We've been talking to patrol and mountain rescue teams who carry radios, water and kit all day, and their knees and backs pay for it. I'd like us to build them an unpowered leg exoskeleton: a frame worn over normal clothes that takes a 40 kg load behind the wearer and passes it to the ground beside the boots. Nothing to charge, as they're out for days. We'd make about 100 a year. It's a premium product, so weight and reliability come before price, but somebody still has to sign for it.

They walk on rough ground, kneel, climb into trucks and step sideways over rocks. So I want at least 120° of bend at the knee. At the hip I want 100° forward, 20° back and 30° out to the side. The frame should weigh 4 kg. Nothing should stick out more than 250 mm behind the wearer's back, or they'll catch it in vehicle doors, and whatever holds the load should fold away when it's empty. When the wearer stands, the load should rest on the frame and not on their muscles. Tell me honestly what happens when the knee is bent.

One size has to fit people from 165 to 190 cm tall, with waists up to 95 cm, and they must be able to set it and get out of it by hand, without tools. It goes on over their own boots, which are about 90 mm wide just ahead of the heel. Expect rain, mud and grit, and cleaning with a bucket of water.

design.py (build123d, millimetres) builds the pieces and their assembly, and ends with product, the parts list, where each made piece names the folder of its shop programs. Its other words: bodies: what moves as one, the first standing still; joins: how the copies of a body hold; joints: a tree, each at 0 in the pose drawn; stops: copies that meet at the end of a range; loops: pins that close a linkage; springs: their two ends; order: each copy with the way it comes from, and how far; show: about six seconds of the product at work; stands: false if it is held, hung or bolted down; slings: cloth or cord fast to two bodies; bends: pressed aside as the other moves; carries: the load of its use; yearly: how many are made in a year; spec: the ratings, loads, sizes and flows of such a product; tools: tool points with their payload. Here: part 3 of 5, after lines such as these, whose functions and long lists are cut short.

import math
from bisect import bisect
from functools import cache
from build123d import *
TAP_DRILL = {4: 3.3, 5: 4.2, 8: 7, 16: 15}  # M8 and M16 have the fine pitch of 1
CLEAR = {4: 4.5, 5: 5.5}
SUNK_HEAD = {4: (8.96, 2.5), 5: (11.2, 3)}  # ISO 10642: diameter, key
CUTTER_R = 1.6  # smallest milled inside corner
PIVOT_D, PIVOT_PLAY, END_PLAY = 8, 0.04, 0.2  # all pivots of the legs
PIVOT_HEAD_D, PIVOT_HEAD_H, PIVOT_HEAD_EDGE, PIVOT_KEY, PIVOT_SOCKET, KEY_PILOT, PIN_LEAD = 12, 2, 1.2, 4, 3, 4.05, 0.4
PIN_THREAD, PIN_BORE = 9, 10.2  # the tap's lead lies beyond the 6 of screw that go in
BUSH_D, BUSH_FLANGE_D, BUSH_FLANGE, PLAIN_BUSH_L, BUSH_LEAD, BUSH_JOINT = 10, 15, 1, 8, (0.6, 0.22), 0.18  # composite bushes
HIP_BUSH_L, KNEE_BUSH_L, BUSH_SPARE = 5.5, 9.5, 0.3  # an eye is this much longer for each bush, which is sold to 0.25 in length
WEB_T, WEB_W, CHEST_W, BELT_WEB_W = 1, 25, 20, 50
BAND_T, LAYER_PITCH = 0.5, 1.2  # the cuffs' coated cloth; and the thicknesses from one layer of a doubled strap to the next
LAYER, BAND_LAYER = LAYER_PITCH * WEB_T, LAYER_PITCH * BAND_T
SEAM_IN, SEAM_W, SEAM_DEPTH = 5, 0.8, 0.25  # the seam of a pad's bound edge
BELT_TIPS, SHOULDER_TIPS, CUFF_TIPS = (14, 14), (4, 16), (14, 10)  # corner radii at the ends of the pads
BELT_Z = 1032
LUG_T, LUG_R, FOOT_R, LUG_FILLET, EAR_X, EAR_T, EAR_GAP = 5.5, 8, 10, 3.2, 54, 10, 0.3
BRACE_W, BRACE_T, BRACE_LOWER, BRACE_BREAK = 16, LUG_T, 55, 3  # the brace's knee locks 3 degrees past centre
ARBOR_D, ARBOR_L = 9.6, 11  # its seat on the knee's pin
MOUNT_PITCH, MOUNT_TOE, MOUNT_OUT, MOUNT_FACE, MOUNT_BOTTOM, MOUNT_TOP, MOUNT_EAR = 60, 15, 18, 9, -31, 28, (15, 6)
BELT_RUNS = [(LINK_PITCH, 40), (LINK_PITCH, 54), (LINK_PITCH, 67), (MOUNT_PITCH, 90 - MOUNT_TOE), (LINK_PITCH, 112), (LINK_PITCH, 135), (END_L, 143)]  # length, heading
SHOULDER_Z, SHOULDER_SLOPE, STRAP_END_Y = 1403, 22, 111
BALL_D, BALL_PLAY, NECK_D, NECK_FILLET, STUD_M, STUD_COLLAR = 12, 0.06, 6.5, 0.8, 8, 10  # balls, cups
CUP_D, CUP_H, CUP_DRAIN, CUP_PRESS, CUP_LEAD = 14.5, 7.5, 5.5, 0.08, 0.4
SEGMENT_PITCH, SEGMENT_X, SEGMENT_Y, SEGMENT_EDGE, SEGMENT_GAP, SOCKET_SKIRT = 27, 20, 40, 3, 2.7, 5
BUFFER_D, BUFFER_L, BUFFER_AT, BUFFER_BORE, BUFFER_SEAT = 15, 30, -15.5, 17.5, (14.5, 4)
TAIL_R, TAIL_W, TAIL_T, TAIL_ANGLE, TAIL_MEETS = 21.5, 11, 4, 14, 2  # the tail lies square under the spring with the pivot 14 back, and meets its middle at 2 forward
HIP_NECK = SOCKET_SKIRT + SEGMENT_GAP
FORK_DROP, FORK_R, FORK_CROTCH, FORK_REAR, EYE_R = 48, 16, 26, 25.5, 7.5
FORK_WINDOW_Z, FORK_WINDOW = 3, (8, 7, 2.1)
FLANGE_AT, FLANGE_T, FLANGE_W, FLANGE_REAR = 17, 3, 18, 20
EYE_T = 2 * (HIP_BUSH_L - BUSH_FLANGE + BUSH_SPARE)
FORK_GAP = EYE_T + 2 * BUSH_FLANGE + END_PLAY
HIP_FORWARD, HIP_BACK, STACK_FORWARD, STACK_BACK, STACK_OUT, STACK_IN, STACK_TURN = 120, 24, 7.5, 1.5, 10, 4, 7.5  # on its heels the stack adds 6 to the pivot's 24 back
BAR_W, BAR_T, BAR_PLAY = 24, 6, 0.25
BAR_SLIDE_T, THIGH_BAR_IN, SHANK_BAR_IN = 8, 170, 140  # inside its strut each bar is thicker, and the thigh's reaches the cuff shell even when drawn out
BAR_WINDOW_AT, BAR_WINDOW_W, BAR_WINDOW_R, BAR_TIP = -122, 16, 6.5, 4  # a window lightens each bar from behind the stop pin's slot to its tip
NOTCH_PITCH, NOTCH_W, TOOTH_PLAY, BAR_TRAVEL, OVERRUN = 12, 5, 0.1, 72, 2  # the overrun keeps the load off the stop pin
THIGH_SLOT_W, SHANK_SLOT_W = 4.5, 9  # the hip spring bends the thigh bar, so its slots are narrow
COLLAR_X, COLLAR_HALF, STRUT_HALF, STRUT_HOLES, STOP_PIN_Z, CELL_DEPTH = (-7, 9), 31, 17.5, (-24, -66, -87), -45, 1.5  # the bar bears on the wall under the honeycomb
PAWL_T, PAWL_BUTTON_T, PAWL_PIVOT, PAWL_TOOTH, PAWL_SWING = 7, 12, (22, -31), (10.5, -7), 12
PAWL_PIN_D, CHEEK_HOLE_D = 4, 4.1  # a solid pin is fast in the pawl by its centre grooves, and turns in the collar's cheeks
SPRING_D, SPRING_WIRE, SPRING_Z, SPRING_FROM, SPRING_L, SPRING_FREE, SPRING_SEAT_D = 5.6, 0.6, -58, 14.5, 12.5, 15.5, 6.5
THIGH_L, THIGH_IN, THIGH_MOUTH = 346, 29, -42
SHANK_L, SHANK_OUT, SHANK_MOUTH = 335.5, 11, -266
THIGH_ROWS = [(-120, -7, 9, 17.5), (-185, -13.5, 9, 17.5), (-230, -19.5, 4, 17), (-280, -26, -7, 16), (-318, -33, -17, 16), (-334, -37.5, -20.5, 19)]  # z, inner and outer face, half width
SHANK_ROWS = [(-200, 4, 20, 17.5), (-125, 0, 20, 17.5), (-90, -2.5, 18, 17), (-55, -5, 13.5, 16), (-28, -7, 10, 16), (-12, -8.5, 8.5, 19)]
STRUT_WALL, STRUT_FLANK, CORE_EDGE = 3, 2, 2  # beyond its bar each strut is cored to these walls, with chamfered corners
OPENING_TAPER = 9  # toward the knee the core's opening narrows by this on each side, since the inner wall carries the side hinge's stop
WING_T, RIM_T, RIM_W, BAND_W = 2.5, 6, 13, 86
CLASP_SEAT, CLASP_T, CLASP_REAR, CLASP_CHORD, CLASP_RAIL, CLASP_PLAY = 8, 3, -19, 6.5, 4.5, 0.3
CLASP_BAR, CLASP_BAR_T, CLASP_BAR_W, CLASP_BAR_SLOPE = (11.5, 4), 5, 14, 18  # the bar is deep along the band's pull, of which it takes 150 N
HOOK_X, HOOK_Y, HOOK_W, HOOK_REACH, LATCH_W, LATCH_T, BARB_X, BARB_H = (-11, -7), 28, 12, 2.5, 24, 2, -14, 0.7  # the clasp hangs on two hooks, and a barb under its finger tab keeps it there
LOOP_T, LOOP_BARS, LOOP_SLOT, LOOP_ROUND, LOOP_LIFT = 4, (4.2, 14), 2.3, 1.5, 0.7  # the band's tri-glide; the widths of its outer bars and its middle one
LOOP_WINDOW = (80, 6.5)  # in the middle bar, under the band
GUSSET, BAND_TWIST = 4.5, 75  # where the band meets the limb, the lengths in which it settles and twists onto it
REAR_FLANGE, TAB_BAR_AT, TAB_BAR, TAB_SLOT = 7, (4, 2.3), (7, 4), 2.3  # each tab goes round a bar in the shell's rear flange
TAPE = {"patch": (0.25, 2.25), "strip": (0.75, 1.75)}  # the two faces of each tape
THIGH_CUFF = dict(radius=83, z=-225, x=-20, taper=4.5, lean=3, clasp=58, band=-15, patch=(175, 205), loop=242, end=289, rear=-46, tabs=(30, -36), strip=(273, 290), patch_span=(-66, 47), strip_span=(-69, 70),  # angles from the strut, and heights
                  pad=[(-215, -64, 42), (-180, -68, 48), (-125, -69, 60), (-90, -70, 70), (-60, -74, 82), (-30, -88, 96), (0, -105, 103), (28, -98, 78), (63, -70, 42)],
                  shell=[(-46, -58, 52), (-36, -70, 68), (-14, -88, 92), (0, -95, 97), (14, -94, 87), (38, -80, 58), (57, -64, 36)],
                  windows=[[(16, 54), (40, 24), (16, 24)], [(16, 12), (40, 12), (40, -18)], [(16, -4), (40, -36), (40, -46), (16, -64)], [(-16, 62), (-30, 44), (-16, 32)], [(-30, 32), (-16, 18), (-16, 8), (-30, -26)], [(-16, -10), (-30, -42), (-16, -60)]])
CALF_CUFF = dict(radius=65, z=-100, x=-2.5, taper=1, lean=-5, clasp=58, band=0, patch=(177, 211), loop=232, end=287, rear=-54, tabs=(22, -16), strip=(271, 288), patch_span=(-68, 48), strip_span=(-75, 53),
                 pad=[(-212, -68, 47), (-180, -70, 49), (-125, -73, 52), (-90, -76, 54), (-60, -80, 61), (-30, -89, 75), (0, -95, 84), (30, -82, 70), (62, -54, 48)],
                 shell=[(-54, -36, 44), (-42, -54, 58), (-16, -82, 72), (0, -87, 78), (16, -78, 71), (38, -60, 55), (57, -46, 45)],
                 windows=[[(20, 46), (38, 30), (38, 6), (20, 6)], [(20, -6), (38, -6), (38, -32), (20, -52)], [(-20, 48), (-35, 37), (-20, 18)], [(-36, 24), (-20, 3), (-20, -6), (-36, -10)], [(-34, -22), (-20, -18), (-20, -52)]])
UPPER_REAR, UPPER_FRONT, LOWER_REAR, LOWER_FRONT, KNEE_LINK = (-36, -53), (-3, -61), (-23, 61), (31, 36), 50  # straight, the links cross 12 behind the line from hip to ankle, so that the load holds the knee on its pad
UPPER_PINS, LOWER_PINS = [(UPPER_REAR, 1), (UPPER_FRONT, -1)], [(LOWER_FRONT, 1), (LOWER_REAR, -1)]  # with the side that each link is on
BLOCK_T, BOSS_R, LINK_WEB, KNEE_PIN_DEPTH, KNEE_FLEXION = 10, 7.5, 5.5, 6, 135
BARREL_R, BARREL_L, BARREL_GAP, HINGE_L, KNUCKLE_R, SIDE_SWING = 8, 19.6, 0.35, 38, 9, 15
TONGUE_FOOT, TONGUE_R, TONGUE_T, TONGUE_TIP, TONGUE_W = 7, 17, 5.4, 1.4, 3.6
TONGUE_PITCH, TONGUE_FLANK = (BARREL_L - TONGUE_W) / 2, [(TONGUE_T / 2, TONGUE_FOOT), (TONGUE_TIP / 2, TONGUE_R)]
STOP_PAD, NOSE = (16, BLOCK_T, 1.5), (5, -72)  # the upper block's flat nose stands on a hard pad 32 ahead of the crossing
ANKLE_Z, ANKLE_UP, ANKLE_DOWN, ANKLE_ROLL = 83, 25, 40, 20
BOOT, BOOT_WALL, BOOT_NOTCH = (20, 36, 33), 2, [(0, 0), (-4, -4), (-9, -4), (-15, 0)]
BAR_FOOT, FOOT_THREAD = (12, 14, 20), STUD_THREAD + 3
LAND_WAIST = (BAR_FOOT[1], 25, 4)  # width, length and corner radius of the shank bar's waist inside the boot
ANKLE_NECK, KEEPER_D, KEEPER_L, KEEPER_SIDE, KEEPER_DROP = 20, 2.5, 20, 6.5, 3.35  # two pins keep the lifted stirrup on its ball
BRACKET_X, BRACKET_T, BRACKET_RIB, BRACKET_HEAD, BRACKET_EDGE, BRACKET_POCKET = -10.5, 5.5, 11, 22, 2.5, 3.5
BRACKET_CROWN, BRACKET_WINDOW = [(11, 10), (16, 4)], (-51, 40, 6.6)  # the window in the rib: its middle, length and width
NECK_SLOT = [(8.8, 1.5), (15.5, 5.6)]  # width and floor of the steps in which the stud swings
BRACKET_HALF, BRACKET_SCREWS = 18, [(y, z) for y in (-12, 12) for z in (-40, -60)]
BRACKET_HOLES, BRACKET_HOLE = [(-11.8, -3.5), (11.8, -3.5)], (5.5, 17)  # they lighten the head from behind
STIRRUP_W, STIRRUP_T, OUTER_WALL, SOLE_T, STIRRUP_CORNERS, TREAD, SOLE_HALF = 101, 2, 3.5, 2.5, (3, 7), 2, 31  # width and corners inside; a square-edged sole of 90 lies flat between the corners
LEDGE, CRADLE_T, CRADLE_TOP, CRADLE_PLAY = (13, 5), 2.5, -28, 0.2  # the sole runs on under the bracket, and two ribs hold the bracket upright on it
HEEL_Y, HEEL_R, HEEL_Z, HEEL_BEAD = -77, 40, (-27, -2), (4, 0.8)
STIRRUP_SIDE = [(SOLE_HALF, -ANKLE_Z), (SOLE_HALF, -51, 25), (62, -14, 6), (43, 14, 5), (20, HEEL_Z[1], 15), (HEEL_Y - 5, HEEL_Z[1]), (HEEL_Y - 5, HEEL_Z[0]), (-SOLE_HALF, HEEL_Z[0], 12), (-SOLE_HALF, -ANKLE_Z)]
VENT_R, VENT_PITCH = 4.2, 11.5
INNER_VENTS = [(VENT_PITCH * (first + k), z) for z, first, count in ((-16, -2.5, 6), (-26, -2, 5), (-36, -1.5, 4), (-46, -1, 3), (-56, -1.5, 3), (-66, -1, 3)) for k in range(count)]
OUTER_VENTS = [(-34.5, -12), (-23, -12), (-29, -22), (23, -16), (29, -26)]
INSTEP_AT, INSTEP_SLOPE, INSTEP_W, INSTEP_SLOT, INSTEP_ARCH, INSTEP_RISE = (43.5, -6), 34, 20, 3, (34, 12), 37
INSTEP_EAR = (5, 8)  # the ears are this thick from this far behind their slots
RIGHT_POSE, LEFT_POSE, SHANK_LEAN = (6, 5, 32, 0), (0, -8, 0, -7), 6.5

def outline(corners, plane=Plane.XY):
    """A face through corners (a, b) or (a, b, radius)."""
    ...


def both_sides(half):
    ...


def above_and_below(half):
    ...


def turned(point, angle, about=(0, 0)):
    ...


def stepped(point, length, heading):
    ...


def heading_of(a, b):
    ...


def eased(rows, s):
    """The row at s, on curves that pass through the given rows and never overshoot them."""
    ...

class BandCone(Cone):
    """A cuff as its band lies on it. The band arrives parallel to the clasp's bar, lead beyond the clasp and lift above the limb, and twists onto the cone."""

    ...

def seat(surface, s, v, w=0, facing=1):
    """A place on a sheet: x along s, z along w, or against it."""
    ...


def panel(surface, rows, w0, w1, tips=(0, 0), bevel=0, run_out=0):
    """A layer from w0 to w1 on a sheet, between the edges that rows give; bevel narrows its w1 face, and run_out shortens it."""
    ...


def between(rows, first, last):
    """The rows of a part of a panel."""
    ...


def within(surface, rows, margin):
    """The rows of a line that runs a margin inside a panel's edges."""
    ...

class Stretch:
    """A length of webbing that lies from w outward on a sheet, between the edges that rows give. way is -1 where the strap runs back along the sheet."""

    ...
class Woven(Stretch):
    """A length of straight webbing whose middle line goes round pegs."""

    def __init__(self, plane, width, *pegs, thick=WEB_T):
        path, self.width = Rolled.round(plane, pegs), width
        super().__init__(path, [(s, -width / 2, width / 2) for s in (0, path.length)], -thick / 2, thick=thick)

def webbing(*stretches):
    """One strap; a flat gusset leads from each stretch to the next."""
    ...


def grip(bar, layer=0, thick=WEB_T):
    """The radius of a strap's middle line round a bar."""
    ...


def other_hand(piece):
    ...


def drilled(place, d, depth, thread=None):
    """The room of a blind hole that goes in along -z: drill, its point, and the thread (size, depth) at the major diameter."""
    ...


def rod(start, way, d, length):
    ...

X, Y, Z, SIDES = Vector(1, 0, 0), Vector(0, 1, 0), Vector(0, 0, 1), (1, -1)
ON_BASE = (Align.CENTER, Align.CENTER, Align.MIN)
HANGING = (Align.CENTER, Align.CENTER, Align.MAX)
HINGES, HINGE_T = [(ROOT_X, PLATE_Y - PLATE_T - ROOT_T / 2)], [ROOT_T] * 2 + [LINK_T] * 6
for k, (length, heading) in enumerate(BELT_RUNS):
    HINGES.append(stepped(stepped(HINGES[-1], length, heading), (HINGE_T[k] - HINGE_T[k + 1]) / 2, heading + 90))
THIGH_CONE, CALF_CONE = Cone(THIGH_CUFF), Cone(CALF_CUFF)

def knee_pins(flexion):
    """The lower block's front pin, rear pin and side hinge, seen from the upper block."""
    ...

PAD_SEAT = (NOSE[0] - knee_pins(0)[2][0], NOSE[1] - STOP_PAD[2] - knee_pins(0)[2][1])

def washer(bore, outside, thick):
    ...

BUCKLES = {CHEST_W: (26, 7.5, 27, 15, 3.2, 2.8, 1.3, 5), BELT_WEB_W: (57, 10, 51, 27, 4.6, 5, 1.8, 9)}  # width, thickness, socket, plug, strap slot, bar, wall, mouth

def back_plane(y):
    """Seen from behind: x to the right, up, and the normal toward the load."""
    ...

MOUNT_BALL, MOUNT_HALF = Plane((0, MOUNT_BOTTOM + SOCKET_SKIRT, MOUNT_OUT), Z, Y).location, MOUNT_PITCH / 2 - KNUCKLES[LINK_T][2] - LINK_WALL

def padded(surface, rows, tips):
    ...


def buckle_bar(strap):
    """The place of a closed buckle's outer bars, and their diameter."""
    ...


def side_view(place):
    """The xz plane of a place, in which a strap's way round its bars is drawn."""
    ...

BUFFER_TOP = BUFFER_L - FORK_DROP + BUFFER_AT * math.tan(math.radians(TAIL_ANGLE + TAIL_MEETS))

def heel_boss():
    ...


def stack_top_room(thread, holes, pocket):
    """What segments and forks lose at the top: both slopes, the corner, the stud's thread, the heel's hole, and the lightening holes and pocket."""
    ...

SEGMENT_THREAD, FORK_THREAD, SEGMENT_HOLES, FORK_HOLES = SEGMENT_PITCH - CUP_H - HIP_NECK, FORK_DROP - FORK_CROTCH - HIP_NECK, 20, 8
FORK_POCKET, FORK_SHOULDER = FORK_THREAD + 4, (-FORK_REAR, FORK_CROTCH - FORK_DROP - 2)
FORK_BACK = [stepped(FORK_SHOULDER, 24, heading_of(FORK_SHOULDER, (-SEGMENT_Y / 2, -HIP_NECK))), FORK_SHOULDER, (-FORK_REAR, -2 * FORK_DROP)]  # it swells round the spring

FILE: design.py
@cache
def make_right_hip_fork():
    x, y, top, r = SEGMENT_X / 2, SEGMENT_Y / 2, FORK_DROP - HIP_NECK, FORK_R
    side = Plane.YZ.shift_origin((0, 0, -FORK_DROP))
    notch, foot = turned((BAR_W / 2 + 2.5, -FLANGE_AT), HIP_FORWARD), turned((-FORK_REAR, -FLANGE_AT), -HIP_BACK)
    with BuildPart() as fork:
        extrude(outline([(y, -2 * FORK_DROP), (y, 0), *FORK_BACK], Plane.YZ), x, both=True)
        chamfer([edge for edge in fork.edges() if abs(edge.tangent_at().Z) > 0.5], SEGMENT_EDGE)
        with BuildSketch(side):  # the bar's flange meets the foot behind and the notch in front
            Circle(r)
            add(outline([(y, top), (foot[0], top), foot, turned((-2, -FLANGE_AT), -HIP_BACK), stepped((0, 0), r, 265), (r, 0),
                         turned((2, -FLANGE_AT), HIP_FORWARD), (*notch, 2.1), stepped(notch, (y - notch[0]) / math.cos(math.radians(HIP_FORWARD - 90)), HIP_FORWARD - 90)]))
            Circle(PIVOT_D / 2, mode=Mode.SUBTRACT)
        extrude(amount=x, both=True, mode=Mode.INTERSECT)
        add(heel_boss())
        for crotch, rear in ((FORK_CROTCH, STUD_M / 2 + 1), (EYE_R + 3.5, -BUFFER_AT)):  # the slot, which opens into the spring's bore
            extrude(outline(both_sides([(FORK_GAP / 2, crotch - FORK_DROP, 4.2), (FORK_GAP / 2, -2 * FORK_DROP)]), Plane.XZ.offset(rear)), -SEGMENT_Y, mode=Mode.SUBTRACT)
        add([rod((0, BUFFER_AT, BUFFER_TOP - drop), -Z, d, FORK_DROP) for d, drop in ((BUFFER_SEAT[0], 0), (BUFFER_BORE, BUFFER_SEAT[1]))], mode=Mode.SUBTRACT)
        with BuildSketch(back_plane(BUFFER_AT)), Locations((0, FORK_WINDOW_Z - FORK_DROP)):
            RectangleRounded(*FORK_WINDOW)
        extrude(amount=FORK_REAR, mode=Mode.SUBTRACT)
        add(stack_top_room(FORK_THREAD + 1, FORK_HOLES, FORK_POCKET), mode=Mode.SUBTRACT)
    return fork.part


def make_left_hip_fork():
    return other_hand(make_right_hip_fork())


def pivot_pin(length, arbor=0):
    """A hollow pin that bears with its head on z = 0 and has M5 in its other end. arbor: the length of a spring's seat between shank and head."""
    head, shank, top = PIVOT_HEAD_D / 2, (PIVOT_D - PIVOT_PLAY) / 2, arbor + PIVOT_HEAD_H
    with BuildPart() as pin:
        revolve(outline([(0, top), (head - PIVOT_HEAD_EDGE, top), (head, top - PIVOT_HEAD_EDGE), (head, arbor), *[(ARBOR_D / 2, z) for z in (arbor, 0) if arbor], (shank, 0), (shank, PIN_LEAD - length),
                         (shank - PIN_LEAD, -length), (0, -length)], Plane.XZ), Axis.Z)
        add([drilled(Pos(0, 0, -length) * Rot(180, 0, 0), TAP_DRILL[5], PIN_BORE, (5, PIN_THREAD)), rod((0, 0, top), -Z, KEY_PILOT, top + length)], mode=Mode.SUBTRACT)
        with BuildSketch(Plane.XY.offset(top)):
            RegularPolygon(PIVOT_KEY / 2, 6, major_radius=False)
        extrude(amount=-PIVOT_SOCKET, mode=Mode.SUBTRACT)
    return pin.part


LINK_THICK = KNEE_BUSH_L - BUSH_FLANGE + BUSH_SPARE

PIN_LENGTHS = {"hip": SEGMENT_X + END_PLAY, "side": HINGE_L + END_PLAY, "knee": KNEE_PIN_DEPTH + BUSH_FLANGE + LINK_THICK + END_PLAY, "shelf": LUG_T + EAR_GAP + EAR_T + END_PLAY,
               "brace": LUG_T + BRACE_T + END_PLAY, "toggle": 2 * BRACE_T + END_PLAY}


def make_hip_pin():
    return pivot_pin(PIN_LENGTHS["hip"])


def make_side_pin():
    return pivot_pin(PIN_LENGTHS["side"])


def make_knee_pin():
    return pivot_pin(PIN_LENGTHS["knee"])


def make_shelf_pin():
    return pivot_pin(PIN_LENGTHS["shelf"])


def make_brace_pin():
    return pivot_pin(PIN_LENGTHS["brace"])


def make_toggle_pin():
    return pivot_pin(PIN_LENGTHS["toggle"], ARBOR_L)


# ---- Length adjusters
COLLAR_T = COLLAR_X[1] - COLLAR_X[0]
THIGH_COLLAR, SHANK_COLLAR = Pos(0, 0, THIGH_MOUTH), Pos(SHANK_OUT, 0, SHANK_MOUTH) * Rot(180, 0, 0)
TOOTH_WAY = heading_of(PAWL_PIVOT, PAWL_TOOTH) - 90  # the notches lie square to the pawl's arm, so that the load goes through its pivot


def notched_bar(length, slot):
    """The side view of the length of a bar that slides in its strut."""
    with BuildSketch(Plane.YZ) as bar:
        add(outline(both_sides([(BAR_W / 2, 0), (BAR_W / 2, -length, 4)])))
        for k in range(BAR_TRAVEL // NOTCH_PITCH + 1):
            floor = (PAWL_TOOTH[0], PAWL_TOOTH[1] - k * NOTCH_PITCH)
            mouth = stepped(floor, 8, TOOTH_WAY)
            for side in SIDES:
                SlotCenterPoint((side * (floor[0] + mouth[0]) / 2, (floor[1] + mouth[1]) / 2), (side * floor[0], floor[1]), NOTCH_W, mode=Mode.SUBTRACT)
        with Locations((0, STOP_PIN_Z + (OVERRUN - BAR_TRAVEL) / 2)):  # slot for the stop pin
            SlotOverall(BAR_TRAVEL + OVERRUN + PAWL_PIN_D, slot, rotation=90, mode=Mode.SUBTRACT)
        with Locations((0, (BAR_WINDOW_AT + BAR_TIP - length) / 2)):
            RectangleRounded(BAR_WINDOW_W, length + BAR_WINDOW_AT - BAR_TIP, BAR_WINDOW_R, mode=Mode.SUBTRACT)
        with Locations((0, STOP_PIN_Z / 2 + 1)):  # lightening slot
            SlotOverall(-STOP_PIN_Z - 14, slot, rotation=90, mode=Mode.SUBTRACT)
    return bar.sketch


def make_thigh_bar():
    eye = Plane.YZ.shift_origin((0, 0, -THIGH_MOUTH))
    pad = [turned((-reach, -drop), TAIL_ANGLE) for reach, drop in ((EYE_R + 1.5, 0), (TAIL_R, 0), (TAIL_R - 0.5, TAIL_T), (EYE_R + 1.5, TAIL_T))]
    with BuildPart() as bar:
        extrude(notched_bar(THIGH_BAR_IN, THIGH_SLOT_W), BAR_SLIDE_T / 2, both=True)
        Box(BAR_T, BAR_W, -THIGH_MOUTH - FLANGE_AT - 1, align=ON_BASE)
        extrude(outline([(BAR_W / 2, -FLANGE_AT), (-FLANGE_REAR, -FLANGE_AT), (-FLANGE_REAR, -FLANGE_AT - FLANGE_T), (BAR_W / 2, -FLANGE_AT - FLANGE_T)], eye), FLANGE_W / 2, both=True)
        with BuildSketch(eye):
            Circle(EYE_R)
            add(outline([(0, 0), *pad[1:3], (-EYE_R - 2, 4 - FLANGE_AT, 2.1), (-EYE_R - 2, -FLANGE_AT, 2.1), (-BAR_W / 2, -FLANGE_AT), (-BAR_W / 2, -FLANGE_AT - 1), (BAR_W / 2, -FLANGE_AT - 1), (BAR_W / 2, -FLANGE_AT),
                         (EYE_R, -FLANGE_AT, 2.1), (EYE_R, 0)]))
            fillet(vertices().sort_by_distance((*turned((-EYE_R, 0), TAIL_ANGLE), 0))[0], CUTTER_R)
            Circle(BUSH_D / 2, mode=Mode.SUBTRACT)
        extrude(amount=EYE_T / 2, both=True)
        extrude(outline(pad, eye), TAIL_W / 2, both=True)  # the tail's face under the spring
    return bar.part


BAR_END = SHANK_L + SHANK_MOUTH - ANKLE_NECK


def make_shank_bar():
    with BuildPart() as bar:
        extrude(notched_bar(SHANK_BAR_IN, SHANK_SLOT_W), BAR_SLIDE_T / 2, both=True)
        Box(BAR_T, BAR_W, BAR_END, align=ON_BASE)
        with Locations((0, 0, BAR_END)):
            Box(BAR_SLIDE_T, BAR_W, BOOT[2], align=HANGING)  # the boot goes on over the bar's thick length, and sits on this land
            Box(*BAR_FOOT, align=HANGING)
        with BuildSketch(Plane.YZ), Locations((0, BAR_END - BOOT[2] / 2)), GridLocations(LAND_WAIST[0] + BAR_W, 1, 2, 1):
            RectangleRounded(BAR_W, *LAND_WAIST[1:])
        extrude(amount=BAR_SLIDE_T, both=True, mode=Mode.SUBTRACT)
        add(drilled(Pos(0, 0, BAR_END), TAP_DRILL[STUD_M], FOOT_THREAD + 3, (STUD_M, FOOT_THREAD)), mode=Mode.SUBTRACT)
    return bar.part


def make_ankle_boot():
    with BuildPart() as boot:
        Box(*BOOT, align=HANGING)
        chamfer(boot.edges(), 0.6)
        extrude(outline(BOOT_NOTCH, Plane.YZ), BOOT[0], both=True, mode=Mode.SUBTRACT)
        Box(BAR_FOOT[0] + 0.3, BAR_FOOT[1] + 0.3, BAR_FOOT[2], align=HANGING, mode=Mode.SUBTRACT)
        Box(BAR_SLIDE_T + 2 * BAR_PLAY, BAR_W + 0.3, BOOT[2], align=HANGING, mode=Mode.SUBTRACT)
        for top, bottom in ((3 * BOOT_WALL, BAR_FOOT[2]), (BAR_FOOT[2] + BOOT_WALL, BOOT[2] - BOOT_WALL)):  # hollow
            with Locations((0, 0, -top)):
                Box(BOOT[0] - 2 * BOOT_WALL, BOOT[1] - 2 * BOOT_WALL, bottom - top, align=HANGING, mode=Mode.SUBTRACT)
    return boot.part


def make_pawl():
    toe, step, heel = (turned((STRUT_HALF, z), PAWL_SWING, PAWL_PIVOT) for z in (-66, -52.5, -38))  # this face lies on the strut when the button is pressed
    tip = stepped(PAWL_TOOTH, -TOOTH_PLAY, TOOTH_WAY)  # the spring holds the tooth on the notch's floor
    flanks = [stepped(tip, NOTCH_W / 2 - TOOTH_PLAY, TOOTH_WAY + turn) for turn in (-90, 90)]
    with BuildPart() as pawl:
        with BuildSketch(Plane.YZ):
            add(outline([flanks[1], stepped(flanks[1], 4.4, TOOTH_WAY), (COLLAR_HALF - 3, -3, 4), (COLLAR_HALF, -33, 4), (COLLAR_HALF + 2, -38, 2), (COLLAR_HALF + 2, toe[1], 3), toe, (*heel, 4), (14.5, -16, 4),
                         (*stepped(flanks[0], 3.6, TOOTH_WAY), CUTTER_R), flanks[0]]))
            with Locations(tip):
                Circle(NOTCH_W / 2 - TOOTH_PLAY)
            with Locations(PAWL_PIVOT):
                Circle(PAWL_PIN_D / 2, mode=Mode.SUBTRACT)
            with Locations((22.3, -16)):  # lightening window
                SlotOverall(19, 8.5, rotation=95, mode=Mode.SUBTRACT)
        extrude(amount=PAWL_BUTTON_T / 2, both=True)
        cheek = outline([(0, step[1]), (*step, 4), (COLLAR_HALF + 9, -34), (COLLAR_HALF + 9, 5), (0, 5)], Plane.YZ)
        for side in SIDES:
            extrude(Pos(side * PAWL_T / 2, 0, 0) * cheek, PAWL_T, dir=side * X, mode=Mode.SUBTRACT)
        add(rod((0, SPRING_FROM + SPRING_L, SPRING_Z), -Y, SPRING_SEAT_D, SPRING_L), mode=Mode.SUBTRACT)
    return pawl.part


def make_pawl_spring():
    return washer(SPRING_D - 2 * SPRING_WIRE, SPRING_D, SPRING_L)


def collar_body(length):
    with BuildPart() as collar:
        extrude(outline(both_sides([(14, 0, 6), (COLLAR_HALF, -3, 2), (COLLAR_HALF, -34, 5), (STRUT_HALF, -47, 10), (STRUT_HALF, -length)]), Plane.YZ.offset(COLLAR_X[0])), COLLAR_T)
    return collar.part


def collar_room(bar_in):
    """What a collar's bar, pawls, springs and pins need, and its honeycomb."""
    room = [Solid.make_box(BAR_SLIDE_T + 2 * BAR_PLAY, BAR_W + 2 * BAR_PLAY, bar_in + OVERRUN + 2, Plane((-BAR_SLIDE_T / 2 - BAR_PLAY, -BAR_W / 2 - BAR_PLAY, -bar_in - OVERRUN - 1)))]
    for side in SIDES:
        slot = [(8, 1), (40, 1), (40, -53), (STRUT_HALF, -53), (STRUT_HALF, -39), (13.5, -20), (13.5, -14), (8, -14)]
        room.append(Solid.extrude(outline([(side * y, z) for y, z in slot], Plane.YZ.offset(-PAWL_T / 2 - BAR_PLAY)), (PAWL_T + 2 * BAR_PLAY) * X))
        room += [rod((-10, side * PAWL_PIVOT[0], PAWL_PIVOT[1]), X, CHEEK_HOLE_D, 20), rod((0, side * SPRING_FROM, SPRING_Z), side * Y, SPRING_SEAT_D, 10)]
    room += [rod((-10, 0, STOP_PIN_Z), X, PAWL_PIN_D, 20), *[rod((0, 0, z), -X, 4, 12) for z in STRUT_HOLES]]
    cell = outline([turned((0, 3.8), 60 * k) for k in range(6)], Plane.YZ.offset(COLLAR_X[1] - CELL_DEPTH))
    for row in range(18):
        z = -9 - 7.3 * row
        room += [Solid.extrude(Pos(0, y, z) * cell, (CELL_DEPTH + 1) * X) for y in ((-4.2, 4.2) if row % 2 else (-8.4, 0, 8.4)) if math.hypot(y, z - STOP_PIN_Z) > 6]
    return room


def hinge_fork(rows_end):
    """The knuckles at a strut's knee end, on the origin, with the strut above; and the room for the knee block's barrel and tongues."""
    fork = Solid.extrude(outline(both_sides([(KNUCKLE_R - 0.2, 0), (KNUCKLE_R - 0.5, rows_end)]), Plane.XZ.offset(HINGE_L / 2)), HINGE_L * Y) + rod((0, -HINGE_L / 2, 0), Y, 2 * KNUCKLE_R, HINGE_L)
    wall = [turned(point, -SIDE_SWING) for point in (TONGUE_FLANK[0], stepped(TONGUE_FLANK[1], 0.6, heading_of(*TONGUE_FLANK)))]
    gap = Plane.XZ.offset(BARREL_L / 2 + BARREL_GAP)
    room = [Solid.extrude(outline(both_sides([*wall, (2, TONGUE_R + 1)]), gap.offset(-k * TONGUE_PITCH)), (TONGUE_W + 2 * BARREL_GAP) * Y) for k in range(3)]
    room.append(Solid.extrude(outline(both_sides([(12, -12), (12, 4)]), gap), (BARREL_L + 2 * BARREL_GAP) * Y))
    return fork, [*room, rod(gap.origin, Y, 2 * BARREL_R + 2, BARREL_L + 2 * BARREL_GAP), rod((0, -30, 0), Y, PIVOT_D, 60)]


def window(cone, corners, w0):
    """A window through a cuff shell from w0 outward."""
    s, v = (sum(c[k] for c in corners) / len(corners) for k in (0, 1))
    plane = Plane(seat(cone, s, v, w0))
    flat = [plane.to_local_coords(cone.at(*c, WING_T)) for c in corners]
    return Solid.extrude(outline([(p.X, p.Y, 1.5) for p in flat], plane), 20 * plane.z_dir)


def inset(cone, rows, margin, rear):
    """A shell's rows less a margin all round, and more at the rear edge."""
    first, last = rows[0][0] + (margin + rear) / cone.scale, rows[-1][0] - margin / cone.scale
    return [(s, eased(rows, s)[0] + 1.3 * margin, eased(rows, s)[1] - 1.3 * margin) for s in (first, *[r[0] for r in rows if first + 5 < r[0] < last - 5], last)]


def clasp_place(cone, cuff):
    return seat(cone, cuff["clasp"], cuff["band"])


def loop_place(cone, cuff):
    return seat(cone, cuff["loop"], cuff["band"])


def tab_places(cone, cuff):
    return [seat(cone, cuff["rear"], v) for v in cuff["tabs"]]


def tab_bar():
    with BuildPart() as bar:
        with BuildSketch(Plane.XZ), Locations(TAB_BAR_AT):
            SlotOverall(*TAB_BAR)
        extrude(amount=WEB_W / 2 + 4, both=True)
    return bar.part


def clasp_seat():
    """The boss on a cuff shell, with two hooks that open away from the band, and a groove for the clasp's barb."""
    (back, front), under, rear = HOOK_X, CLASP_SEAT + CLASP_T + CLASP_PLAY, CLASP_REAR + 1
    with BuildPart() as boss:
        extrude(outline(above_and_below([(rear, BAND_W / 2 - 6, 2), (-2.5, BAND_W / 2 - 6, 2)]), Plane.XY.offset(0.3)), CLASP_SEAT - 0.3)
        for side in SIDES:
            hook = [(front, CLASP_SEAT), (front, under + 2, 1.5), (back - HOOK_REACH, under + 2, 0.8), (back - HOOK_REACH, under + 0.6), (back, under), (back, CLASP_SEAT)]
            extrude(outline(hook, Plane.XZ.offset(side * HOOK_Y)), HOOK_W / 2, both=True)
        with Locations((BARB_X - CLASP_PLAY, 0, CLASP_SEAT)):
            Box(4.5, LATCH_W + 1, BARB_H + CLASP_PLAY, align=(Align.MIN, Align.CENTER, Align.MAX), mode=Mode.SUBTRACT)
        with Locations(((rear - 2.5) / 2, 0, 0)), GridLocations(1, 23, 1, 3):  # hollow
            Box(-2.5 - rear - 4, 21, CLASP_SEAT - 3, align=ON_BASE, mode=Mode.SUBTRACT)
    return boss.part


def strut_core(z, x0, x1, half):
    """The room inside a strut at one of its rows. It leaves a lip on each flank, where the cuff shell joins."""
    inner, outer, side = x0 + STRUT_WALL, x1 - STRUT_WALL, half - STRUT_FLANK
    return outline(above_and_below([(inner, side - CORE_EDGE), (inner + CORE_EDGE, side), (outer - CORE_EDGE, side), (outer, side - CORE_EDGE)]), Plane.XY.offset(z))


def strut(rows, collar, bar_in, hinge, cone, cuff):
    """Collar, spine, cuff shell and side hinge in one piece."""
    start = abs(rows[0][0] - collar.position.Z)
    sections = [outline(above_and_below([(x0, half), (x1 - 3.5, half), (x1, half - 4)]), Plane.XY.offset(z)).outer_wire() for z, x0, x1, half in rows]
    fork, fork_room = hinge_fork(abs(rows[-1][0] - hinge.position.Z))
    clasp, bar = clasp_place(cone, cuff), tab_bar()
    with BuildPart() as wings:
        add(panel(cone, inset(cone, cuff["shell"], 3, REAR_FLANGE), WING_T - 1, RIM_T, (7, 5), 3))
        add(panel(cone, inset(cone, cuff["shell"], 3 + RIM_W, REAR_FLANGE - 5), RIM_T + 1, 0, (6, 6), 2), mode=Mode.SUBTRACT)
        add(panel(cone, cuff["shell"], 0, WING_T, (8, 6), 0.6))
        add(panel(cone, inset(cone, cuff["shell"], 6.5, REAR_FLANGE), -1, RIM_T - 2.2, (5, 4), 1) - panel(cone, inset(cone, cuff["shell"], RIM_W + 0.5, REAR_FLANGE - 5), -2, RIM_T, (7, 7)), mode=Mode.SUBTRACT)  # the rim is hollow
        add([window(cone, corners, -6) for corners in cuff["windows"]], mode=Mode.SUBTRACT)
        with Locations(*tab_places(cone, cuff)):
            Box(2 * (TAB_BAR_AT[0] + TAB_SLOT) + TAB_BAR[0], WEB_W + 2, 2 * RIM_T, mode=Mode.SUBTRACT)
        add([place * bar for place in tab_places(cone, cuff)])
    with BuildPart() as part:
        add([collar * collar_body(start), Solid.make_loft(sections, True), hinge * fork])
        add(wings.part)
        add(clasp * clasp_seat())
        add([collar * room for room in collar_room(bar_in)], mode=Mode.SUBTRACT)
        add([hinge * room for room in fork_room], mode=Mode.SUBTRACT)
        opening = [*rows[1:-2], (*rows[-2][:3], rows[-2][3] - OPENING_TAPER)]
        hollow = [outline(above_and_below([(x0 - 8, half - 4.5), (x1 - 3.5, half - 6)]), Plane.XY.offset(z)).outer_wire() for z, x0, x1, half in opening]  # open toward the pad
        add(Solid.make_loft(hollow, True), mode=Mode.SUBTRACT)
        core_end = [(a + b) / 2 for a, b in zip(*rows[-2:])]
        loft([strut_core(*row) for row in (*rows[1:-1], core_end)], ruled=True, mode=Mode.SUBTRACT)
    return part.part


THIGH_HINGE = Pos(-THIGH_IN, 0, -THIGH_L)


@cache
def make_right_thigh_strut():
    return strut(THIGH_ROWS, THIGH_COLLAR, THIGH_BAR_IN, THIGH_HINGE, THIGH_CONE, THIGH_CUFF)


def make_left_thigh_strut():
    return other_hand(make_right_thigh_strut())


@cache
def make_right_shank_strut():
    return strut(SHANK_ROWS, SHANK_COLLAR, SHANK_BAR_IN, Rot(180, 0, 0), CALF_CONE, CALF_CUFF)


def make_left_shank_strut():
    return other_hand(make_right_shank_strut())


# ---- Cuffs
def band_rows(cuff, first, last):
    return [(s, cuff["band"] - BAND_W / 2, cuff["band"] + BAND_W / 2) for s in (first, last)]


def keeper_rows(cuff, kind):
    return [(s, *cuff[kind + "_span"]) for s in cuff[kind]]


def cuff_keeper(cone, cuff, kind):
    """The strip covers the seam of the band's fixed end. The band slides under the patch, which is sewn to the pad above and lifts off hook and loop below, to let the tri-glide by."""
    with BuildPart() as tape:
        add(panel(cone, keeper_rows(cuff, kind), *TAPE[kind]))
    return tape.part


def facing_rows(cone, cuff):
    return between(within(cone, cuff["pad"], SEAM_IN + 1), cuff["strip"][0] - 360, cuff["rear"] - SEAM_IN / cone.scale)


def cuff_facing(cone, cuff):
    """The cloth to which the band and both tabs are sewn, so that the foam takes none of their pull."""
    with BuildPart() as cloth:
        add(panel(cone, facing_rows(cone, cuff), 0, BAND_T))
    return cloth.part


def limb_radius(cone, v):
    return (cone.radius + v * math.sin(math.radians(cone.taper))) / math.cos(math.radians(cone.taper))


def on_limb(cone, v, along, layer):
    """The end of a layer of cloth that touches the cuff at the height v, so far along it from a seat."""
    radius = limb_radius(cone, v)
    return turned((math.copysign(1, along), BAND_T / 2 + layer * BAND_LAYER), -math.degrees(along / radius), (0, -radius))


def leaving(cone, cuff, peg, layer):
    """How far from a seat the band leaves the cuff on its way under a peg, or over one whose radius is negative."""
    (x, z, r), radius = peg, limb_radius(cone, cuff["band"])
    return radius * (math.atan2(x, z + radius) + math.acos((radius + BAND_T / 2 + layer * BAND_LAYER + r) / math.hypot(x, z + radius)))


CLASP_PEGS = [stepped(CLASP_BAR, CLASP_BAR_W - CLASP_BAR_T, -CLASP_BAR_SLOPE), CLASP_BAR]
LOOP_PEGS = [(LOOP_BARS[1] / 2 + LOOP_SLOT + LOOP_ROUND, LOOP_LIFT + LOOP_ROUND), (LOOP_BARS[1] / 2 - LOOP_ROUND, LOOP_LIFT + LOOP_T - LOOP_ROUND)]


def cuff_band(cone, cuff):
    """From its seam under the strip through the tri-glide, round the limb and the clasp's bar, and back under itself through the tri-glide, where the taut outer layer nips it.
    Sliding the tri-glide toward the clasp lets the thigh out from 480 to 660, and the calf from 375 to 500."""
    eye_r = grip(CLASP_BAR_T, 0, BAND_T)
    leads = leaving(cone, cuff, (*CLASP_PEGS[1], eye_r), 0), leaving(cone, cuff, (*CLASP_PEGS[0], -eye_r), 2)
    reach = leaving(cone, cuff, (*LOOP_PEGS[0], grip(2 * LOOP_ROUND, 0, BAND_T)), 1)

    def layer(k, end):
        """From the clasp to its end: on the limb, under the tri-glide's outer bars and over its middle one, and on the limb again."""
        way, limb, gap = 1 - 2 * k, BandCone(cuff, leads[k], k * BAND_LAYER), (reach + GUSSET) / cone.scale
        pegs = both_sides([(*LOOP_PEGS[0], grip(2 * LOOP_ROUND, 1 - k, BAND_T)), (*LOOP_PEGS[1], -grip(2 * LOOP_ROUND, k, BAND_T))])
        first, last = (on_limb(cone, cuff["band"], side * reach, k) for side in (-way, way))
        weave = Woven(side_view(loop_place(cone, cuff)), BAND_W, first, *[(-way * x, z, way * r) for x, z, r in pegs], last, thick=BAND_T)
        front, rear = (Stretch(limb, band_rows(cuff, *span), k * BAND_LAYER, way, BAND_T) for span in ((limb.start + GUSSET / cone.scale, cuff["loop"] - gap), (cuff["loop"] + gap, end)))
        return (front, weave, rear)[::way]

    eye = Woven(side_view(clasp_place(cone, cuff)), BAND_W, on_limb(cone, cuff["band"], leads[1], 2), *[(*peg, eye_r) for peg in CLASP_PEGS], on_limb(cone, cuff["band"], leads[0], 0), thick=BAND_T)
    return *layer(1, cuff["end"]), eye, *layer(0, cuff["strip"][0] - 1)


@cache
def make_right_thigh_pad():
    return padded(THIGH_CONE, THIGH_CUFF["pad"], CUFF_TIPS)


def make_left_thigh_pad():
    return other_hand(make_right_thigh_pad())


@cache
def make_right_calf_pad():
    return padded(CALF_CONE, CALF_CUFF["pad"], CUFF_TIPS)


def make_left_calf_pad():
    return other_hand(make_right_calf_pad())


@cache
def make_right_thigh_band():
    return webbing(*cuff_band(THIGH_CONE, THIGH_CUFF))


def make_left_thigh_band():
    return other_hand(make_right_thigh_band())


@cache
def make_right_calf_band():
    return webbing(*cuff_band(CALF_CONE, CALF_CUFF))


def make_left_calf_band():
    return other_hand(make_right_calf_band())


def make_thigh_patch():
    return cuff_keeper(THIGH_CONE, THIGH_CUFF, "patch")


def make_calf_patch():
    return cuff_keeper(CALF_CONE, CALF_CUFF, "patch")


def make_thigh_strip():
    return cuff_keeper(THIGH_CONE, THIGH_CUFF, "strip")


def make_calf_strip():
    return cuff_keeper(CALF_CONE, CALF_CUFF, "strip")


def make_right_thigh_facing():
    return cuff_facing(THIGH_CONE, THIGH_CUFF)


def make_left_thigh_facing():
    return other_hand(make_right_thigh_facing())


def make_right_calf_facing():
    return cuff_facing(CALF_CONE, CALF_CUFF)


def make_left_calf_facing():
    return other_hand(make_right_calf_facing())


def cuff_tab(cone, cuff):
    """A closed loop round its bar in the shell. Both ends run under the facing into the band's seam, and are box-stitched there."""
    (x, z), (wide, thick), reach = TAB_BAR_AT, TAB_BAR, (cuff["strip"][0] + 2 - 360 - cuff["rear"]) * cone.scale
    radius, bar = limb_radius(cone, 0), [(x + side * (wide - thick) / 2, z, grip(thick, 0, BAND_T)) for side in SIDES]
    lower, upper = ((on_limb(cone, 0, reach, layer), (0, -radius, side * (radius + BAND_T / 2 + layer * BAND_LAYER))) for layer, side in ((-2, -1), (-1, 1)))
    return Woven(Plane.XZ, WEB_W, *lower, *bar, (-1.6, 1.6, -1.5), *upper[::-1], thick=BAND_T)


def make_thigh_tab():
    return webbing(cuff_tab(THIGH_CONE, THIGH_CUFF))


def make_calf_tab():
    return webbing(cuff_tab(CALF_CONE, CALF_CUFF))


def make_cuff_clasp():
    half, (x, z), top, (back, front) = BAND_W / 2, CLASP_PEGS[0], CLASP_SEAT + CLASP_T, HOOK_X
    with BuildPart() as clasp:
        extrude(outline([(CLASP_REAR, CLASP_SEAT), (-2, CLASP_SEAT), (-1, 1.6), (CLASP_BAR[0], 0.5), (x + 3.5, z - 4, 3), (x + 3.5, z + 3, 3), (4, top, 2), (CLASP_REAR, top, 1)], Plane.XZ), half + CLASP_RAIL, both=True)
        extrude(outline(above_and_below([(CLASP_REAR, half - 4, 2), (-2, half), (1, half + CLASP_RAIL, 2), (x + 4, half + CLASP_RAIL)])), 20, both=True, mode=Mode.INTERSECT)
        with Locations((CLASP_CHORD, 0)):  # room for the band round its bar
            Box(30, BAND_W + 1.5, 30, align=(Align.MIN, Align.CENTER, Align.CENTER), mode=Mode.SUBTRACT)
        with BuildSketch(Plane.XZ):
            SlotCenterPoint(stepped(CLASP_BAR, (CLASP_BAR_W - CLASP_BAR_T) / 2, -CLASP_BAR_SLOPE), CLASP_BAR, CLASP_BAR_T)
        extrude(amount=half + 1, both=True)
        fillet([edge for face in clasp.faces().filter_by(Axis.Y) for root in face.inner_wires() for edge in root.edges()], 0.7)
        Box(2 * CLASP_CHORD + 1, BAND_W - 6, 2 * (top - 6), mode=Mode.SUBTRACT)  # the chord is relieved below
        with BuildSketch():  # windows for the hooks, and room for the latch
            with Locations(*[(back, side * HOOK_Y) for side in SIDES]):
                Rectangle(front - back + HOOK_REACH + 2 * CLASP_PLAY, HOOK_W + 2 * CLASP_PLAY, align=(Align.MIN, Align.CENTER))
            with Locations((-1, 0)):
                Rectangle(30, LATCH_W + 2, align=(Align.MAX, Align.CENTER))
        extrude(amount=20, mode=Mode.SUBTRACT)
        extrude(outline(above_and_below([(0, LATCH_W / 2), (CLASP_REAR - 2, LATCH_W / 2), (CLASP_REAR - 9, LATCH_W / 2 - 4, 3)]), Plane.XY.offset(CLASP_SEAT)), LATCH_T)  # finger tab
        extrude(outline([(BARB_X, CLASP_SEAT), (BARB_X, CLASP_SEAT - BARB_H), (BARB_X + 0.8, CLASP_SEAT - BARB_H), (BARB_X + 3.5, CLASP_SEAT)], Plane.XZ), LATCH_W / 2, both=True)
    return clasp.part


LOOP_SLOTS = [(side * (LOOP_BARS[1] + LOOP_SLOT) / 2, 0) for side in SIDES]


def make_cuff_loop():
    """The tri-glide that sets a cuff's girth."""
    with BuildPart() as loop:
        with BuildSketch(Plane.XY.offset(LOOP_LIFT)):
            RectangleRounded(2 * (LOOP_BARS[0] + LOOP_SLOT) + LOOP_BARS[1], BAND_W + 10, 5)
            with Locations(*LOOP_SLOTS):
                SlotCenterToCenter(BAND_W, LOOP_SLOT, rotation=90, mode=Mode.SUBTRACT)
        extrude(amount=LOOP_T)
        bottom, top = (loop.faces().sort_by(Axis.Z)[k] for k in (0, -1))
        fillet([*top.edges(), *[edge for slot in bottom.inner_wires() for edge in slot.edges()]], LOOP_ROUND)
        with BuildSketch():
            SlotOverall(*LOOP_WINDOW, rotation=90)
        extrude(amount=2 * LOOP_T, mode=Mode.SUBTRACT)
    return loop.part


# ---- Knee: x outward, each block's side hinge on its origin
def knee_block(side_view, windows, pins, way):
    """pins: (y, z) and the side that its link is on; way: where the strut lies."""
    with BuildPart() as block:
        extrude(side_view, BLOCK_T / 2, both=True)
        add(rod((0, -BARREL_L / 2, 0), Y, 2 * BARREL_R, BARREL_L))
        extrude(outline(both_sides([(x, way * z) for x, z in TONGUE_FLANK]), Plane.XZ), BARREL_L / 2, both=True)
        with BuildSketch(Plane.YZ), Locations((0, way * TONGUE_R)), GridLocations(TONGUE_PITCH, 1, 2, 1):  # the gaps between the tongues
            RectangleRounded(TONGUE_PITCH - TONGUE_W, 2 * (TONGUE_R - TONGUE_FOOT), CUTTER_R)
        extrude(amount=BARREL_R, both=True, mode=Mode.SUBTRACT)
        add(rod((0, -BARREL_L / 2, 0), Y, BUSH_D, BARREL_L), mode=Mode.SUBTRACT)
        extrude([outline([(*c, CUTTER_R + 0.5) for c in corners], Plane.YZ) for corners in windows], BLOCK_T, both=True, mode=Mode.SUBTRACT)
        for pin, side in pins:
            add(rod((side * BLOCK_T / 2, *pin), -side * X, PIVOT_D, KNEE_PIN_DEPTH), mode=Mode.SUBTRACT)
            with Locations(Plane((-side * BLOCK_T / 2, *pin), z_dir=-side * X)):
                CounterSinkHole(CLEAR[5] / 2, SUNK_HEAD[5][0] / 2, counter_sink_angle=90)
    return block.part


def make_right_upper_block():
    neck, stop, shoulder = BARREL_L / 2, knee_pins(KNEE_FLEXION)[1][0] + BOSS_R, -KNUCKLE_R - 1.5  # the lower block's rear boss meets the stop face
    toe, heel = ((NOSE[0] + side * STOP_PAD[0] / 2, NOSE[1]) for side in SIDES)
    with BuildSketch(Plane.YZ) as side:
        add(outline([(neck, 0), (neck, -14, 6), (15, -32, 20), (15, -66, 6), toe, heel, stepped(UPPER_FRONT, BOSS_R + 0.5, 205), (-17, -57, 12), stepped(UPPER_REAR, BOSS_R, 275), stepped(UPPER_REAR, BOSS_R, 115),
                     (stop, -28, 8), (stop, shoulder), (-neck, shoulder, 2.1), (-neck, 0)]))
        with Locations(UPPER_REAR):
            Circle(BOSS_R)
    return knee_block(side.sketch, [[(-5, -16), (-16, -16), (-16, -31), (-28, -45), (-24, -52), (-5, -50)], [(-1, -15), (5, -15), (11, -33), (11, -62), (5, -54), (-1, -50)]], UPPER_PINS, 1)


def make_left_upper_block():
    return other_hand(make_right_upper_block())


def make_right_lower_block():
    neck, (y, z) = BARREL_L / 2, PAD_SEAT
    toe, heel = ((y + side * STOP_PAD[0] / 2, z) for side in SIDES)
    with BuildSketch(Plane.YZ) as side:
        add(outline([(-neck, 0), (-neck, 13, 6), (-19, 28, 20), stepped(LOWER_REAR, BOSS_R, 195), stepped(LOWER_REAR, BOSS_R, 35), (-6, 51, 20), (heel[0] - 6, z, 10), toe, (toe[0], z - 4, 2), stepped(LOWER_FRONT, BOSS_R, 315),
                     stepped(LOWER_FRONT, BOSS_R, 290), (neck, 20, 10), (neck, 0)]))
        with Locations(LOWER_REAR, LOWER_FRONT):
            Circle(BOSS_R)
    windows = [[(-22, 52), (-18, 37), (-1, 37), (-1, 46), (-12, 50)], [(-16, 33), (-5, 14), (5, 14), (-1, 33)], [(3, 45), (3, 34), (7, 23), (23, 30), (21, 43)]]
    return knee_block(side.sketch, windows, LOWER_PINS, -1)


def make_left_lower_block():
    return other_hand(make_right_lower_block())


def make_knee_link():
    with BuildPart() as link:
        with BuildSketch():
            SlotCenterPoint((KNEE_LINK / 2, 0), (0, 0), 2 * BOSS_R + 1)
            with Locations((KNEE_LINK / 2, 0)):
                SlotOverall(KNEE_LINK - 22, 7, mode=Mode.SUBTRACT)
        extrude(amount=LINK_WEB)
        with Locations((0, 0), (KNEE_LINK, 0)):
            Cylinder(BOSS_R, LINK_THICK, align=ON_BASE)
            Cylinder(BUSH_D / 2, LINK_THICK, align=ON_BASE, mode=Mode.SUBTRACT)
    return link.part


def make_stop_pad():
    with BuildPart() as pad:
        with BuildSketch():
            RectangleRounded(STOP_PAD[1], STOP_PAD[0], 1)
        extrude(amount=STOP_PAD[2])
    return pad.part


# ---- Ankle and stirrup
ANKLE_SOCKET, SOLE = Rot(180, 0, 90), TREAD - ANKLE_Z
BRACKET_FOOT = SOLE + LEDGE[1]
KEEPER_PINS = [Plane((side * KEEPER_SIDE, -KEEPER_L / 2, KEEPER_DROP), z_dir=Y).location for side in SIDES]

def make_ankle_bracket():
    inner, (middle, long, wide) = Plane.YZ.offset(BRACKET_X), BRACKET_WINDOW
    with BuildPart() as bracket:  # it stands on the stirrup's ledge, so that the load passes by its screws
        with BuildPart(mode=Mode.PRIVATE) as head:
            extrude(outline(both_sides([*BRACKET_CROWN, (16, -9), (10, -16)]), inner), BRACKET_HEAD)
            chamfer(head.edges().group_by(Axis.X)[-1], BRACKET_EDGE)
        add(head.part)
        extrude(outline(both_sides([*BRACKET_CROWN, (16, -14, 10), (6, -31, 12), (6, BRACKET_FOOT)]), inner), BRACKET_RIB)
        extrude(outline(both_sides([*BRACKET_CROWN, (16, -14, 10), (BRACKET_HALF, -28, 10), (BRACKET_HALF, BRACKET_FOOT, 1)]), inner), BRACKET_T)
        extrude(outline(both_sides([(11, -11, 3.2), (wide / 2, -29, 3.2), (wide / 2, BRACKET_FOOT + 3, 3.2)]), inner), BRACKET_RIB - 2.5, mode=Mode.SUBTRACT)  # hollow behind the rib
        with BuildSketch(inner):  # lightening pockets
            for z, high in ((-29.5, 11), (-50, 11), (-69, 9)):
                with Locations(*[(side * 11, z) for side in SIDES]):
                    RectangleRounded(9, high, 3.2)
        extrude(amount=BRACKET_POCKET, mode=Mode.SUBTRACT)
        with BuildSketch(inner), Locations((0, middle)):
            SlotOverall(long, wide, rotation=90)
        extrude(amount=BRACKET_RIB, mode=Mode.SUBTRACT)
        add([rod((0, 0, -CUP_H), Z, CUP_D, 30), drilled(Pos(0, 0, -CUP_H), CUP_DRAIN, 6)], mode=Mode.SUBTRACT)  # the socket drains through the hollow
        add([place * rod(-20 * Z, Z, KEEPER_D, 60) for place in KEEPER_PINS], mode=Mode.SUBTRACT)
        for across, floor in NECK_SLOT:
            with Locations((0, 0, floor)):
                Box(across, 40, 20, align=ON_BASE, mode=Mode.SUBTRACT)
        add([rod((BRACKET_X, y, z), X, 4, BRACKET_T) for y, z in BRACKET_SCREWS], mode=Mode.SUBTRACT)
        add([drilled(Plane((BRACKET_X, *at), z_dir=-X).location, *BRACKET_HOLE) for at in BRACKET_HOLES], mode=Mode.SUBTRACT)
    return bracket.part


STIRRUP_X = BRACKET_X - OUTER_WALL - STIRRUP_W / 2
STIRRUP_FACES = [STIRRUP_X + side * STIRRUP_W / 2 for side in SIDES]
INSTEP = Pos(STIRRUP_X, *INSTEP_AT) * Rot(INSTEP_SLOPE, 0, 0)


def stirrup_plan(outer, wall, z, fronts=(80, 80)):
    """The boot's room seen from above, with a wall round it that is outer thick at the bracket. fronts: where its two sides end."""
    right, left = STIRRUP_FACES[0] + outer, STIRRUP_FACES[1] - wall
    return outline([(right, fronts[0]), (right, HEEL_Y - wall, HEEL_R + wall), (left, HEEL_Y - wall, HEEL_R + wall), (left, fronts[1])], Plane.XY.offset(z))


@cache
def make_right_stirrup():
    (outer, inner), (bead_w, bead_h), (ear_t, ear_from), side_face = STIRRUP_FACES, HEEL_BEAD, INSTEP_EAR, outline(STIRRUP_SIDE, Plane.YZ)
    with BuildPart() as room:
        extrude(stirrup_plan(0, 0, SOLE), 120)
        extrude(outline([(outer, 30), *[(x, SOLE + SOLE_T, r) for x, r in zip(STIRRUP_FACES, STIRRUP_CORNERS)], (inner, 30)], Plane.XZ), 90, both=True, mode=Mode.INTERSECT)
    with BuildPart() as stirrup:
        extrude(stirrup_plan(OUTER_WALL, STIRRUP_T, SOLE), 110)
        extrude(outline([(0, 30), (0, SOLE), (inner - STIRRUP_T, SOLE, STIRRUP_CORNERS[1] + STIRRUP_T), (inner - STIRRUP_T, 30)], Plane.XZ), 90, both=True, mode=Mode.INTERSECT)
        for z, fronts in ((HEEL_Z[0], (-36, -36)), (HEEL_Z[1] - bead_w, (-20, 14))):  # beads along the heel band's edges
            extrude(stirrup_plan(OUTER_WALL + bead_h, STIRRUP_T + bead_h, z, fronts), bead_w)
        with Locations(INSTEP * Pos(0, -ear_from)):
            Box(STIRRUP_W + 2 * ear_t, 30, 60, align=(Align.CENTER, Align.MIN, Align.CENTER))
        extrude(side_face, -130, mode=Mode.INTERSECT)
        add(room.part, mode=Mode.SUBTRACT)
        extrude(outline(above_and_below([(BRACKET_X, SOLE_HALF), (BRACKET_X + LEDGE[0], SOLE_HALF, 4)]), Plane.XY.offset(SOLE)), LEDGE[1])
        for side in SIDES:
            rib = [(BRACKET_X, BRACKET_FOOT), (BRACKET_X + BRACKET_RIB, BRACKET_FOOT), (BRACKET_X + BRACKET_T, BRACKET_FOOT + 10, 10), (BRACKET_X + BRACKET_T, CRADLE_TOP - 10, 10), (BRACKET_X, CRADLE_TOP)]
            extrude(outline(rib, back_plane(side * (BRACKET_HALF + CRADLE_PLAY))), CRADLE_T, dir=side * Y)
        with Locations(INSTEP * Pos(0, ear_t / 4)):  # slots for the instep straps, with a round edge for them to pull on
            Box(2 * STIRRUP_W, INSTEP_SLOT + ear_t / 2, INSTEP_W + 2, mode=Mode.SUBTRACT)
        add([INSTEP * rod((side * (STIRRUP_W + ear_t) / 2, (INSTEP_SLOT + ear_t) / 2, -INSTEP_W / 2 - 2), Z, ear_t - 0.2, INSTEP_W + 4) for side in SIDES])
        for vents, side in zip((OUTER_VENTS, INNER_VENTS), SIDES):
            with BuildSketch(Plane.YZ.offset(STIRRUP_X)), Locations(*vents):
                RegularPolygon(VENT_R, 6, rotation=90)
            extrude(amount=side * STIRRUP_W, mode=Mode.SUBTRACT)
        with Locations(*[Plane((outer, y, z), z_dir=-X) for y, z in BRACKET_SCREWS]):
            CounterSinkHole(CLEAR[4] / 2, SUNK_HEAD[4][0] / 2, OUTER_WALL, 90)
    return stirrup.part


def make_left_stirrup():
    return other_hand(make_right_stirrup())


def make_tread():
    outer, inner = BRACKET_X + LEDGE[0], STIRRUP_FACES[1] + STIRRUP_CORNERS[1]
    with BuildPart() as tread:  # bonded all over to the stirrup's sole and ledge
        with BuildSketch(Plane.XY.offset(-ANKLE_Z)):
            add(outline(above_and_below([(inner, SOLE_HALF, 3), (outer, SOLE_HALF, 4)])))
            with Locations((STIRRUP_X + 1, 0)), GridLocations(15, 1, 5, 1):
                RectangleRounded(8, 2 * SOLE_HALF - 14, 2, mode=Mode.SUBTRACT)
        extrude(amount=TREAD)
    return tread.part


def instep(adjusts):
    """Sewn to itself round the bar in the stirrup's ear. One strap is sewn round the buckle's bar; the other is threaded through the plug's two bars and has a tail to pull."""
    (x, bar), wall, wrap, (arch_x, arch_y) = buckle_bar(INSTEP_W), (STIRRUP_W + INSTEP_EAR[0]) / 2, grip(INSTEP_EAR[0]) + 0.1, INSTEP_ARCH
    radius, second = wall + wrap - arch_x, x - sum(BUCKLES[INSTEP_W][4:6])
    lap = [turned((arch_x + radius - LAYER, arch_y + 1), 85, INSTEP_ARCH), (*INSTEP_ARCH, LAYER - radius), (*stepped(INSTEP_ARCH, radius - LAYER - 2.9, 14), -3)]
    ear = [*lap, (wall, arch_y - 2, wrap), (wall, (INSTEP_SLOT + INSTEP_EAR[0]) / 2 + 0.1, wrap), (*INSTEP_ARCH, radius)]
    if adjusts:
        return Woven(Plane.XY, INSTEP_W, *ear, (x, INSTEP_RISE, -grip(bar, 1)), (second, INSTEP_RISE, -grip(bar)), (x, INSTEP_RISE, grip(bar)), (*INSTEP_ARCH, -radius - LAYER), (arch_x + radius + LAYER, arch_y - 18))
    return Woven(Plane.XY, INSTEP_W, *ear, (x, INSTEP_RISE, -grip(bar)), (*INSTEP_ARCH, -radius - LAYER), turned((arch_x + radius + LAYER, arch_y - 2), 20, INSTEP_ARCH))


def make_instep_strap():
    return webbing(instep(True))


def make_instep_tab():
    return webbing(instep(False))


# ---- Places
def mirrored(place, flip=Rot(0, 0, 0)):
    """The left-hand place of a piece that is symmetric about its own xz plane."""
    plane = Plane(place)
    return Plane(*[(-v.X, v.Y, v.Z) for v in (plane.origin, plane.x_dir, plane.z_dir)]).location * flip


def handed(side, place, flip=Rot(0, 0, 0)):
    return place if side > 0 else mirrored(place, flip)


def facing(origin, way):
    return Plane(origin, z_dir=way).location


class Leg:
    """The places of one leg's links in the stride. Each has x to the right, y forward and z up when the wearer stands."""

    def __init__(self, side, pose):
        self.side, self.name, self.index = side, "right" if side > 0 else "left", int(side < 0)
        self.bend, self.hip, self.knee, self.pitch = pose
        self.outward = Rot(0, 0, 0 if side > 0 else 180)
        (x, y), heading = stepped(HINGES[3], MOUNT_PITCH / 2, BELT_RUNS[3][1]), BELT_RUNS[3][1]
        out = turned((0, -1), heading)
        self.mount = Plane((side * x, y, BELT_Z), Z.cross(Vector(side * out[0], out[1], 0)), (side * out[0], out[1], 0)).location
        self.sockets, self.stack = [Pos((self.mount * MOUNT_BALL).position) * Rot(0, 0, -side * MOUNT_TOE)], []
        for k in range(1, 5):
            self.stack.append(Pos(self.sockets[-1].position) * Rot(k * self.bend, 0, 0) * Rot(0, 0, -side * MOUNT_TOE * (4 - k) / 4))
            self.sockets.append(self.stack[-1] * Pos(0, 0, -SEGMENT_PITCH))
        self.sockets.pop()
        self.thigh = self.stack[3] * Pos(0, 0, -FORK_DROP) * Rot(self.hip, 0, 0)
        self.upper = self.thigh * Pos(-side * THIGH_IN, 0, -THIGH_L)
        front, rear, hinge = knee_pins(self.knee)
        self.lower = self.upper * Pos(0, *hinge) * Rot(-self.knee, 0, 0)
        self.shank = self.lower * Rot(0, side * SHANK_LEAN, 0)
        self.ankle = self.shank * Pos(side * SHANK_OUT, 0, -SHANK_L)
        self.foot = Pos(self.ankle.position) * Rot(self.pitch, 0, 0)
        self.collars = [self.thigh * THIGH_COLLAR, self.shank * Pos(side * SHANK_OUT, 0, SHANK_MOUTH) * Rot(180, 0, 0)]
        self.links = [self.upper * Plane((way * (BLOCK_T / 2 + BUSH_FLANGE), *a), (0, b[0] - a[0], b[1] - a[1]), way * X).location for a, b, way in ((UPPER_REAR, front, side), (UPPER_FRONT, rear, -side))]
        self.link_eyes = [link * Pos(x, 0, 0) for link in self.links for x in (0, KNEE_LINK)]
        self.pawls = [collar * Rot(0, 0, turn) for collar in self.collars for turn in (0, 180)]
        self.hip_pin, self.side_pins = self.thigh * facing((side * SEGMENT_X / 2, 0, 0), side * X), [place * facing((0, HINGE_L / 2, 0), Y) for place in (self.upper, self.shank)]
        self.cuffs = [(self.thigh, THIGH_CONE, THIGH_CUFF), (self.shank, CALF_CONE, CALF_CUFF)]

    def on_cuff(self, k, place):
        return self.cuffs[k][0] * handed(self.side, place)

    def keeper(self, k, kind):
        """A patch or strip is symmetric about its middle, so the left one is the right one turned about the cuff's axis."""
        link, cone, cuff = self.cuffs[k]
        middle = cone.place * Rot(0, 0, sum(cuff[kind]) / 2)
        return link * handed(self.side, middle) * middle.inverse()


LEGS = [Leg(1, RIGHT_POSE), Leg(-1, LEFT_POSE)]
RIGHT, LEFT = LEGS
WAIST, SHOULDERS = Pos(0, 0, BELT_Z), Pos(0, 0, SHOULDER_Z)
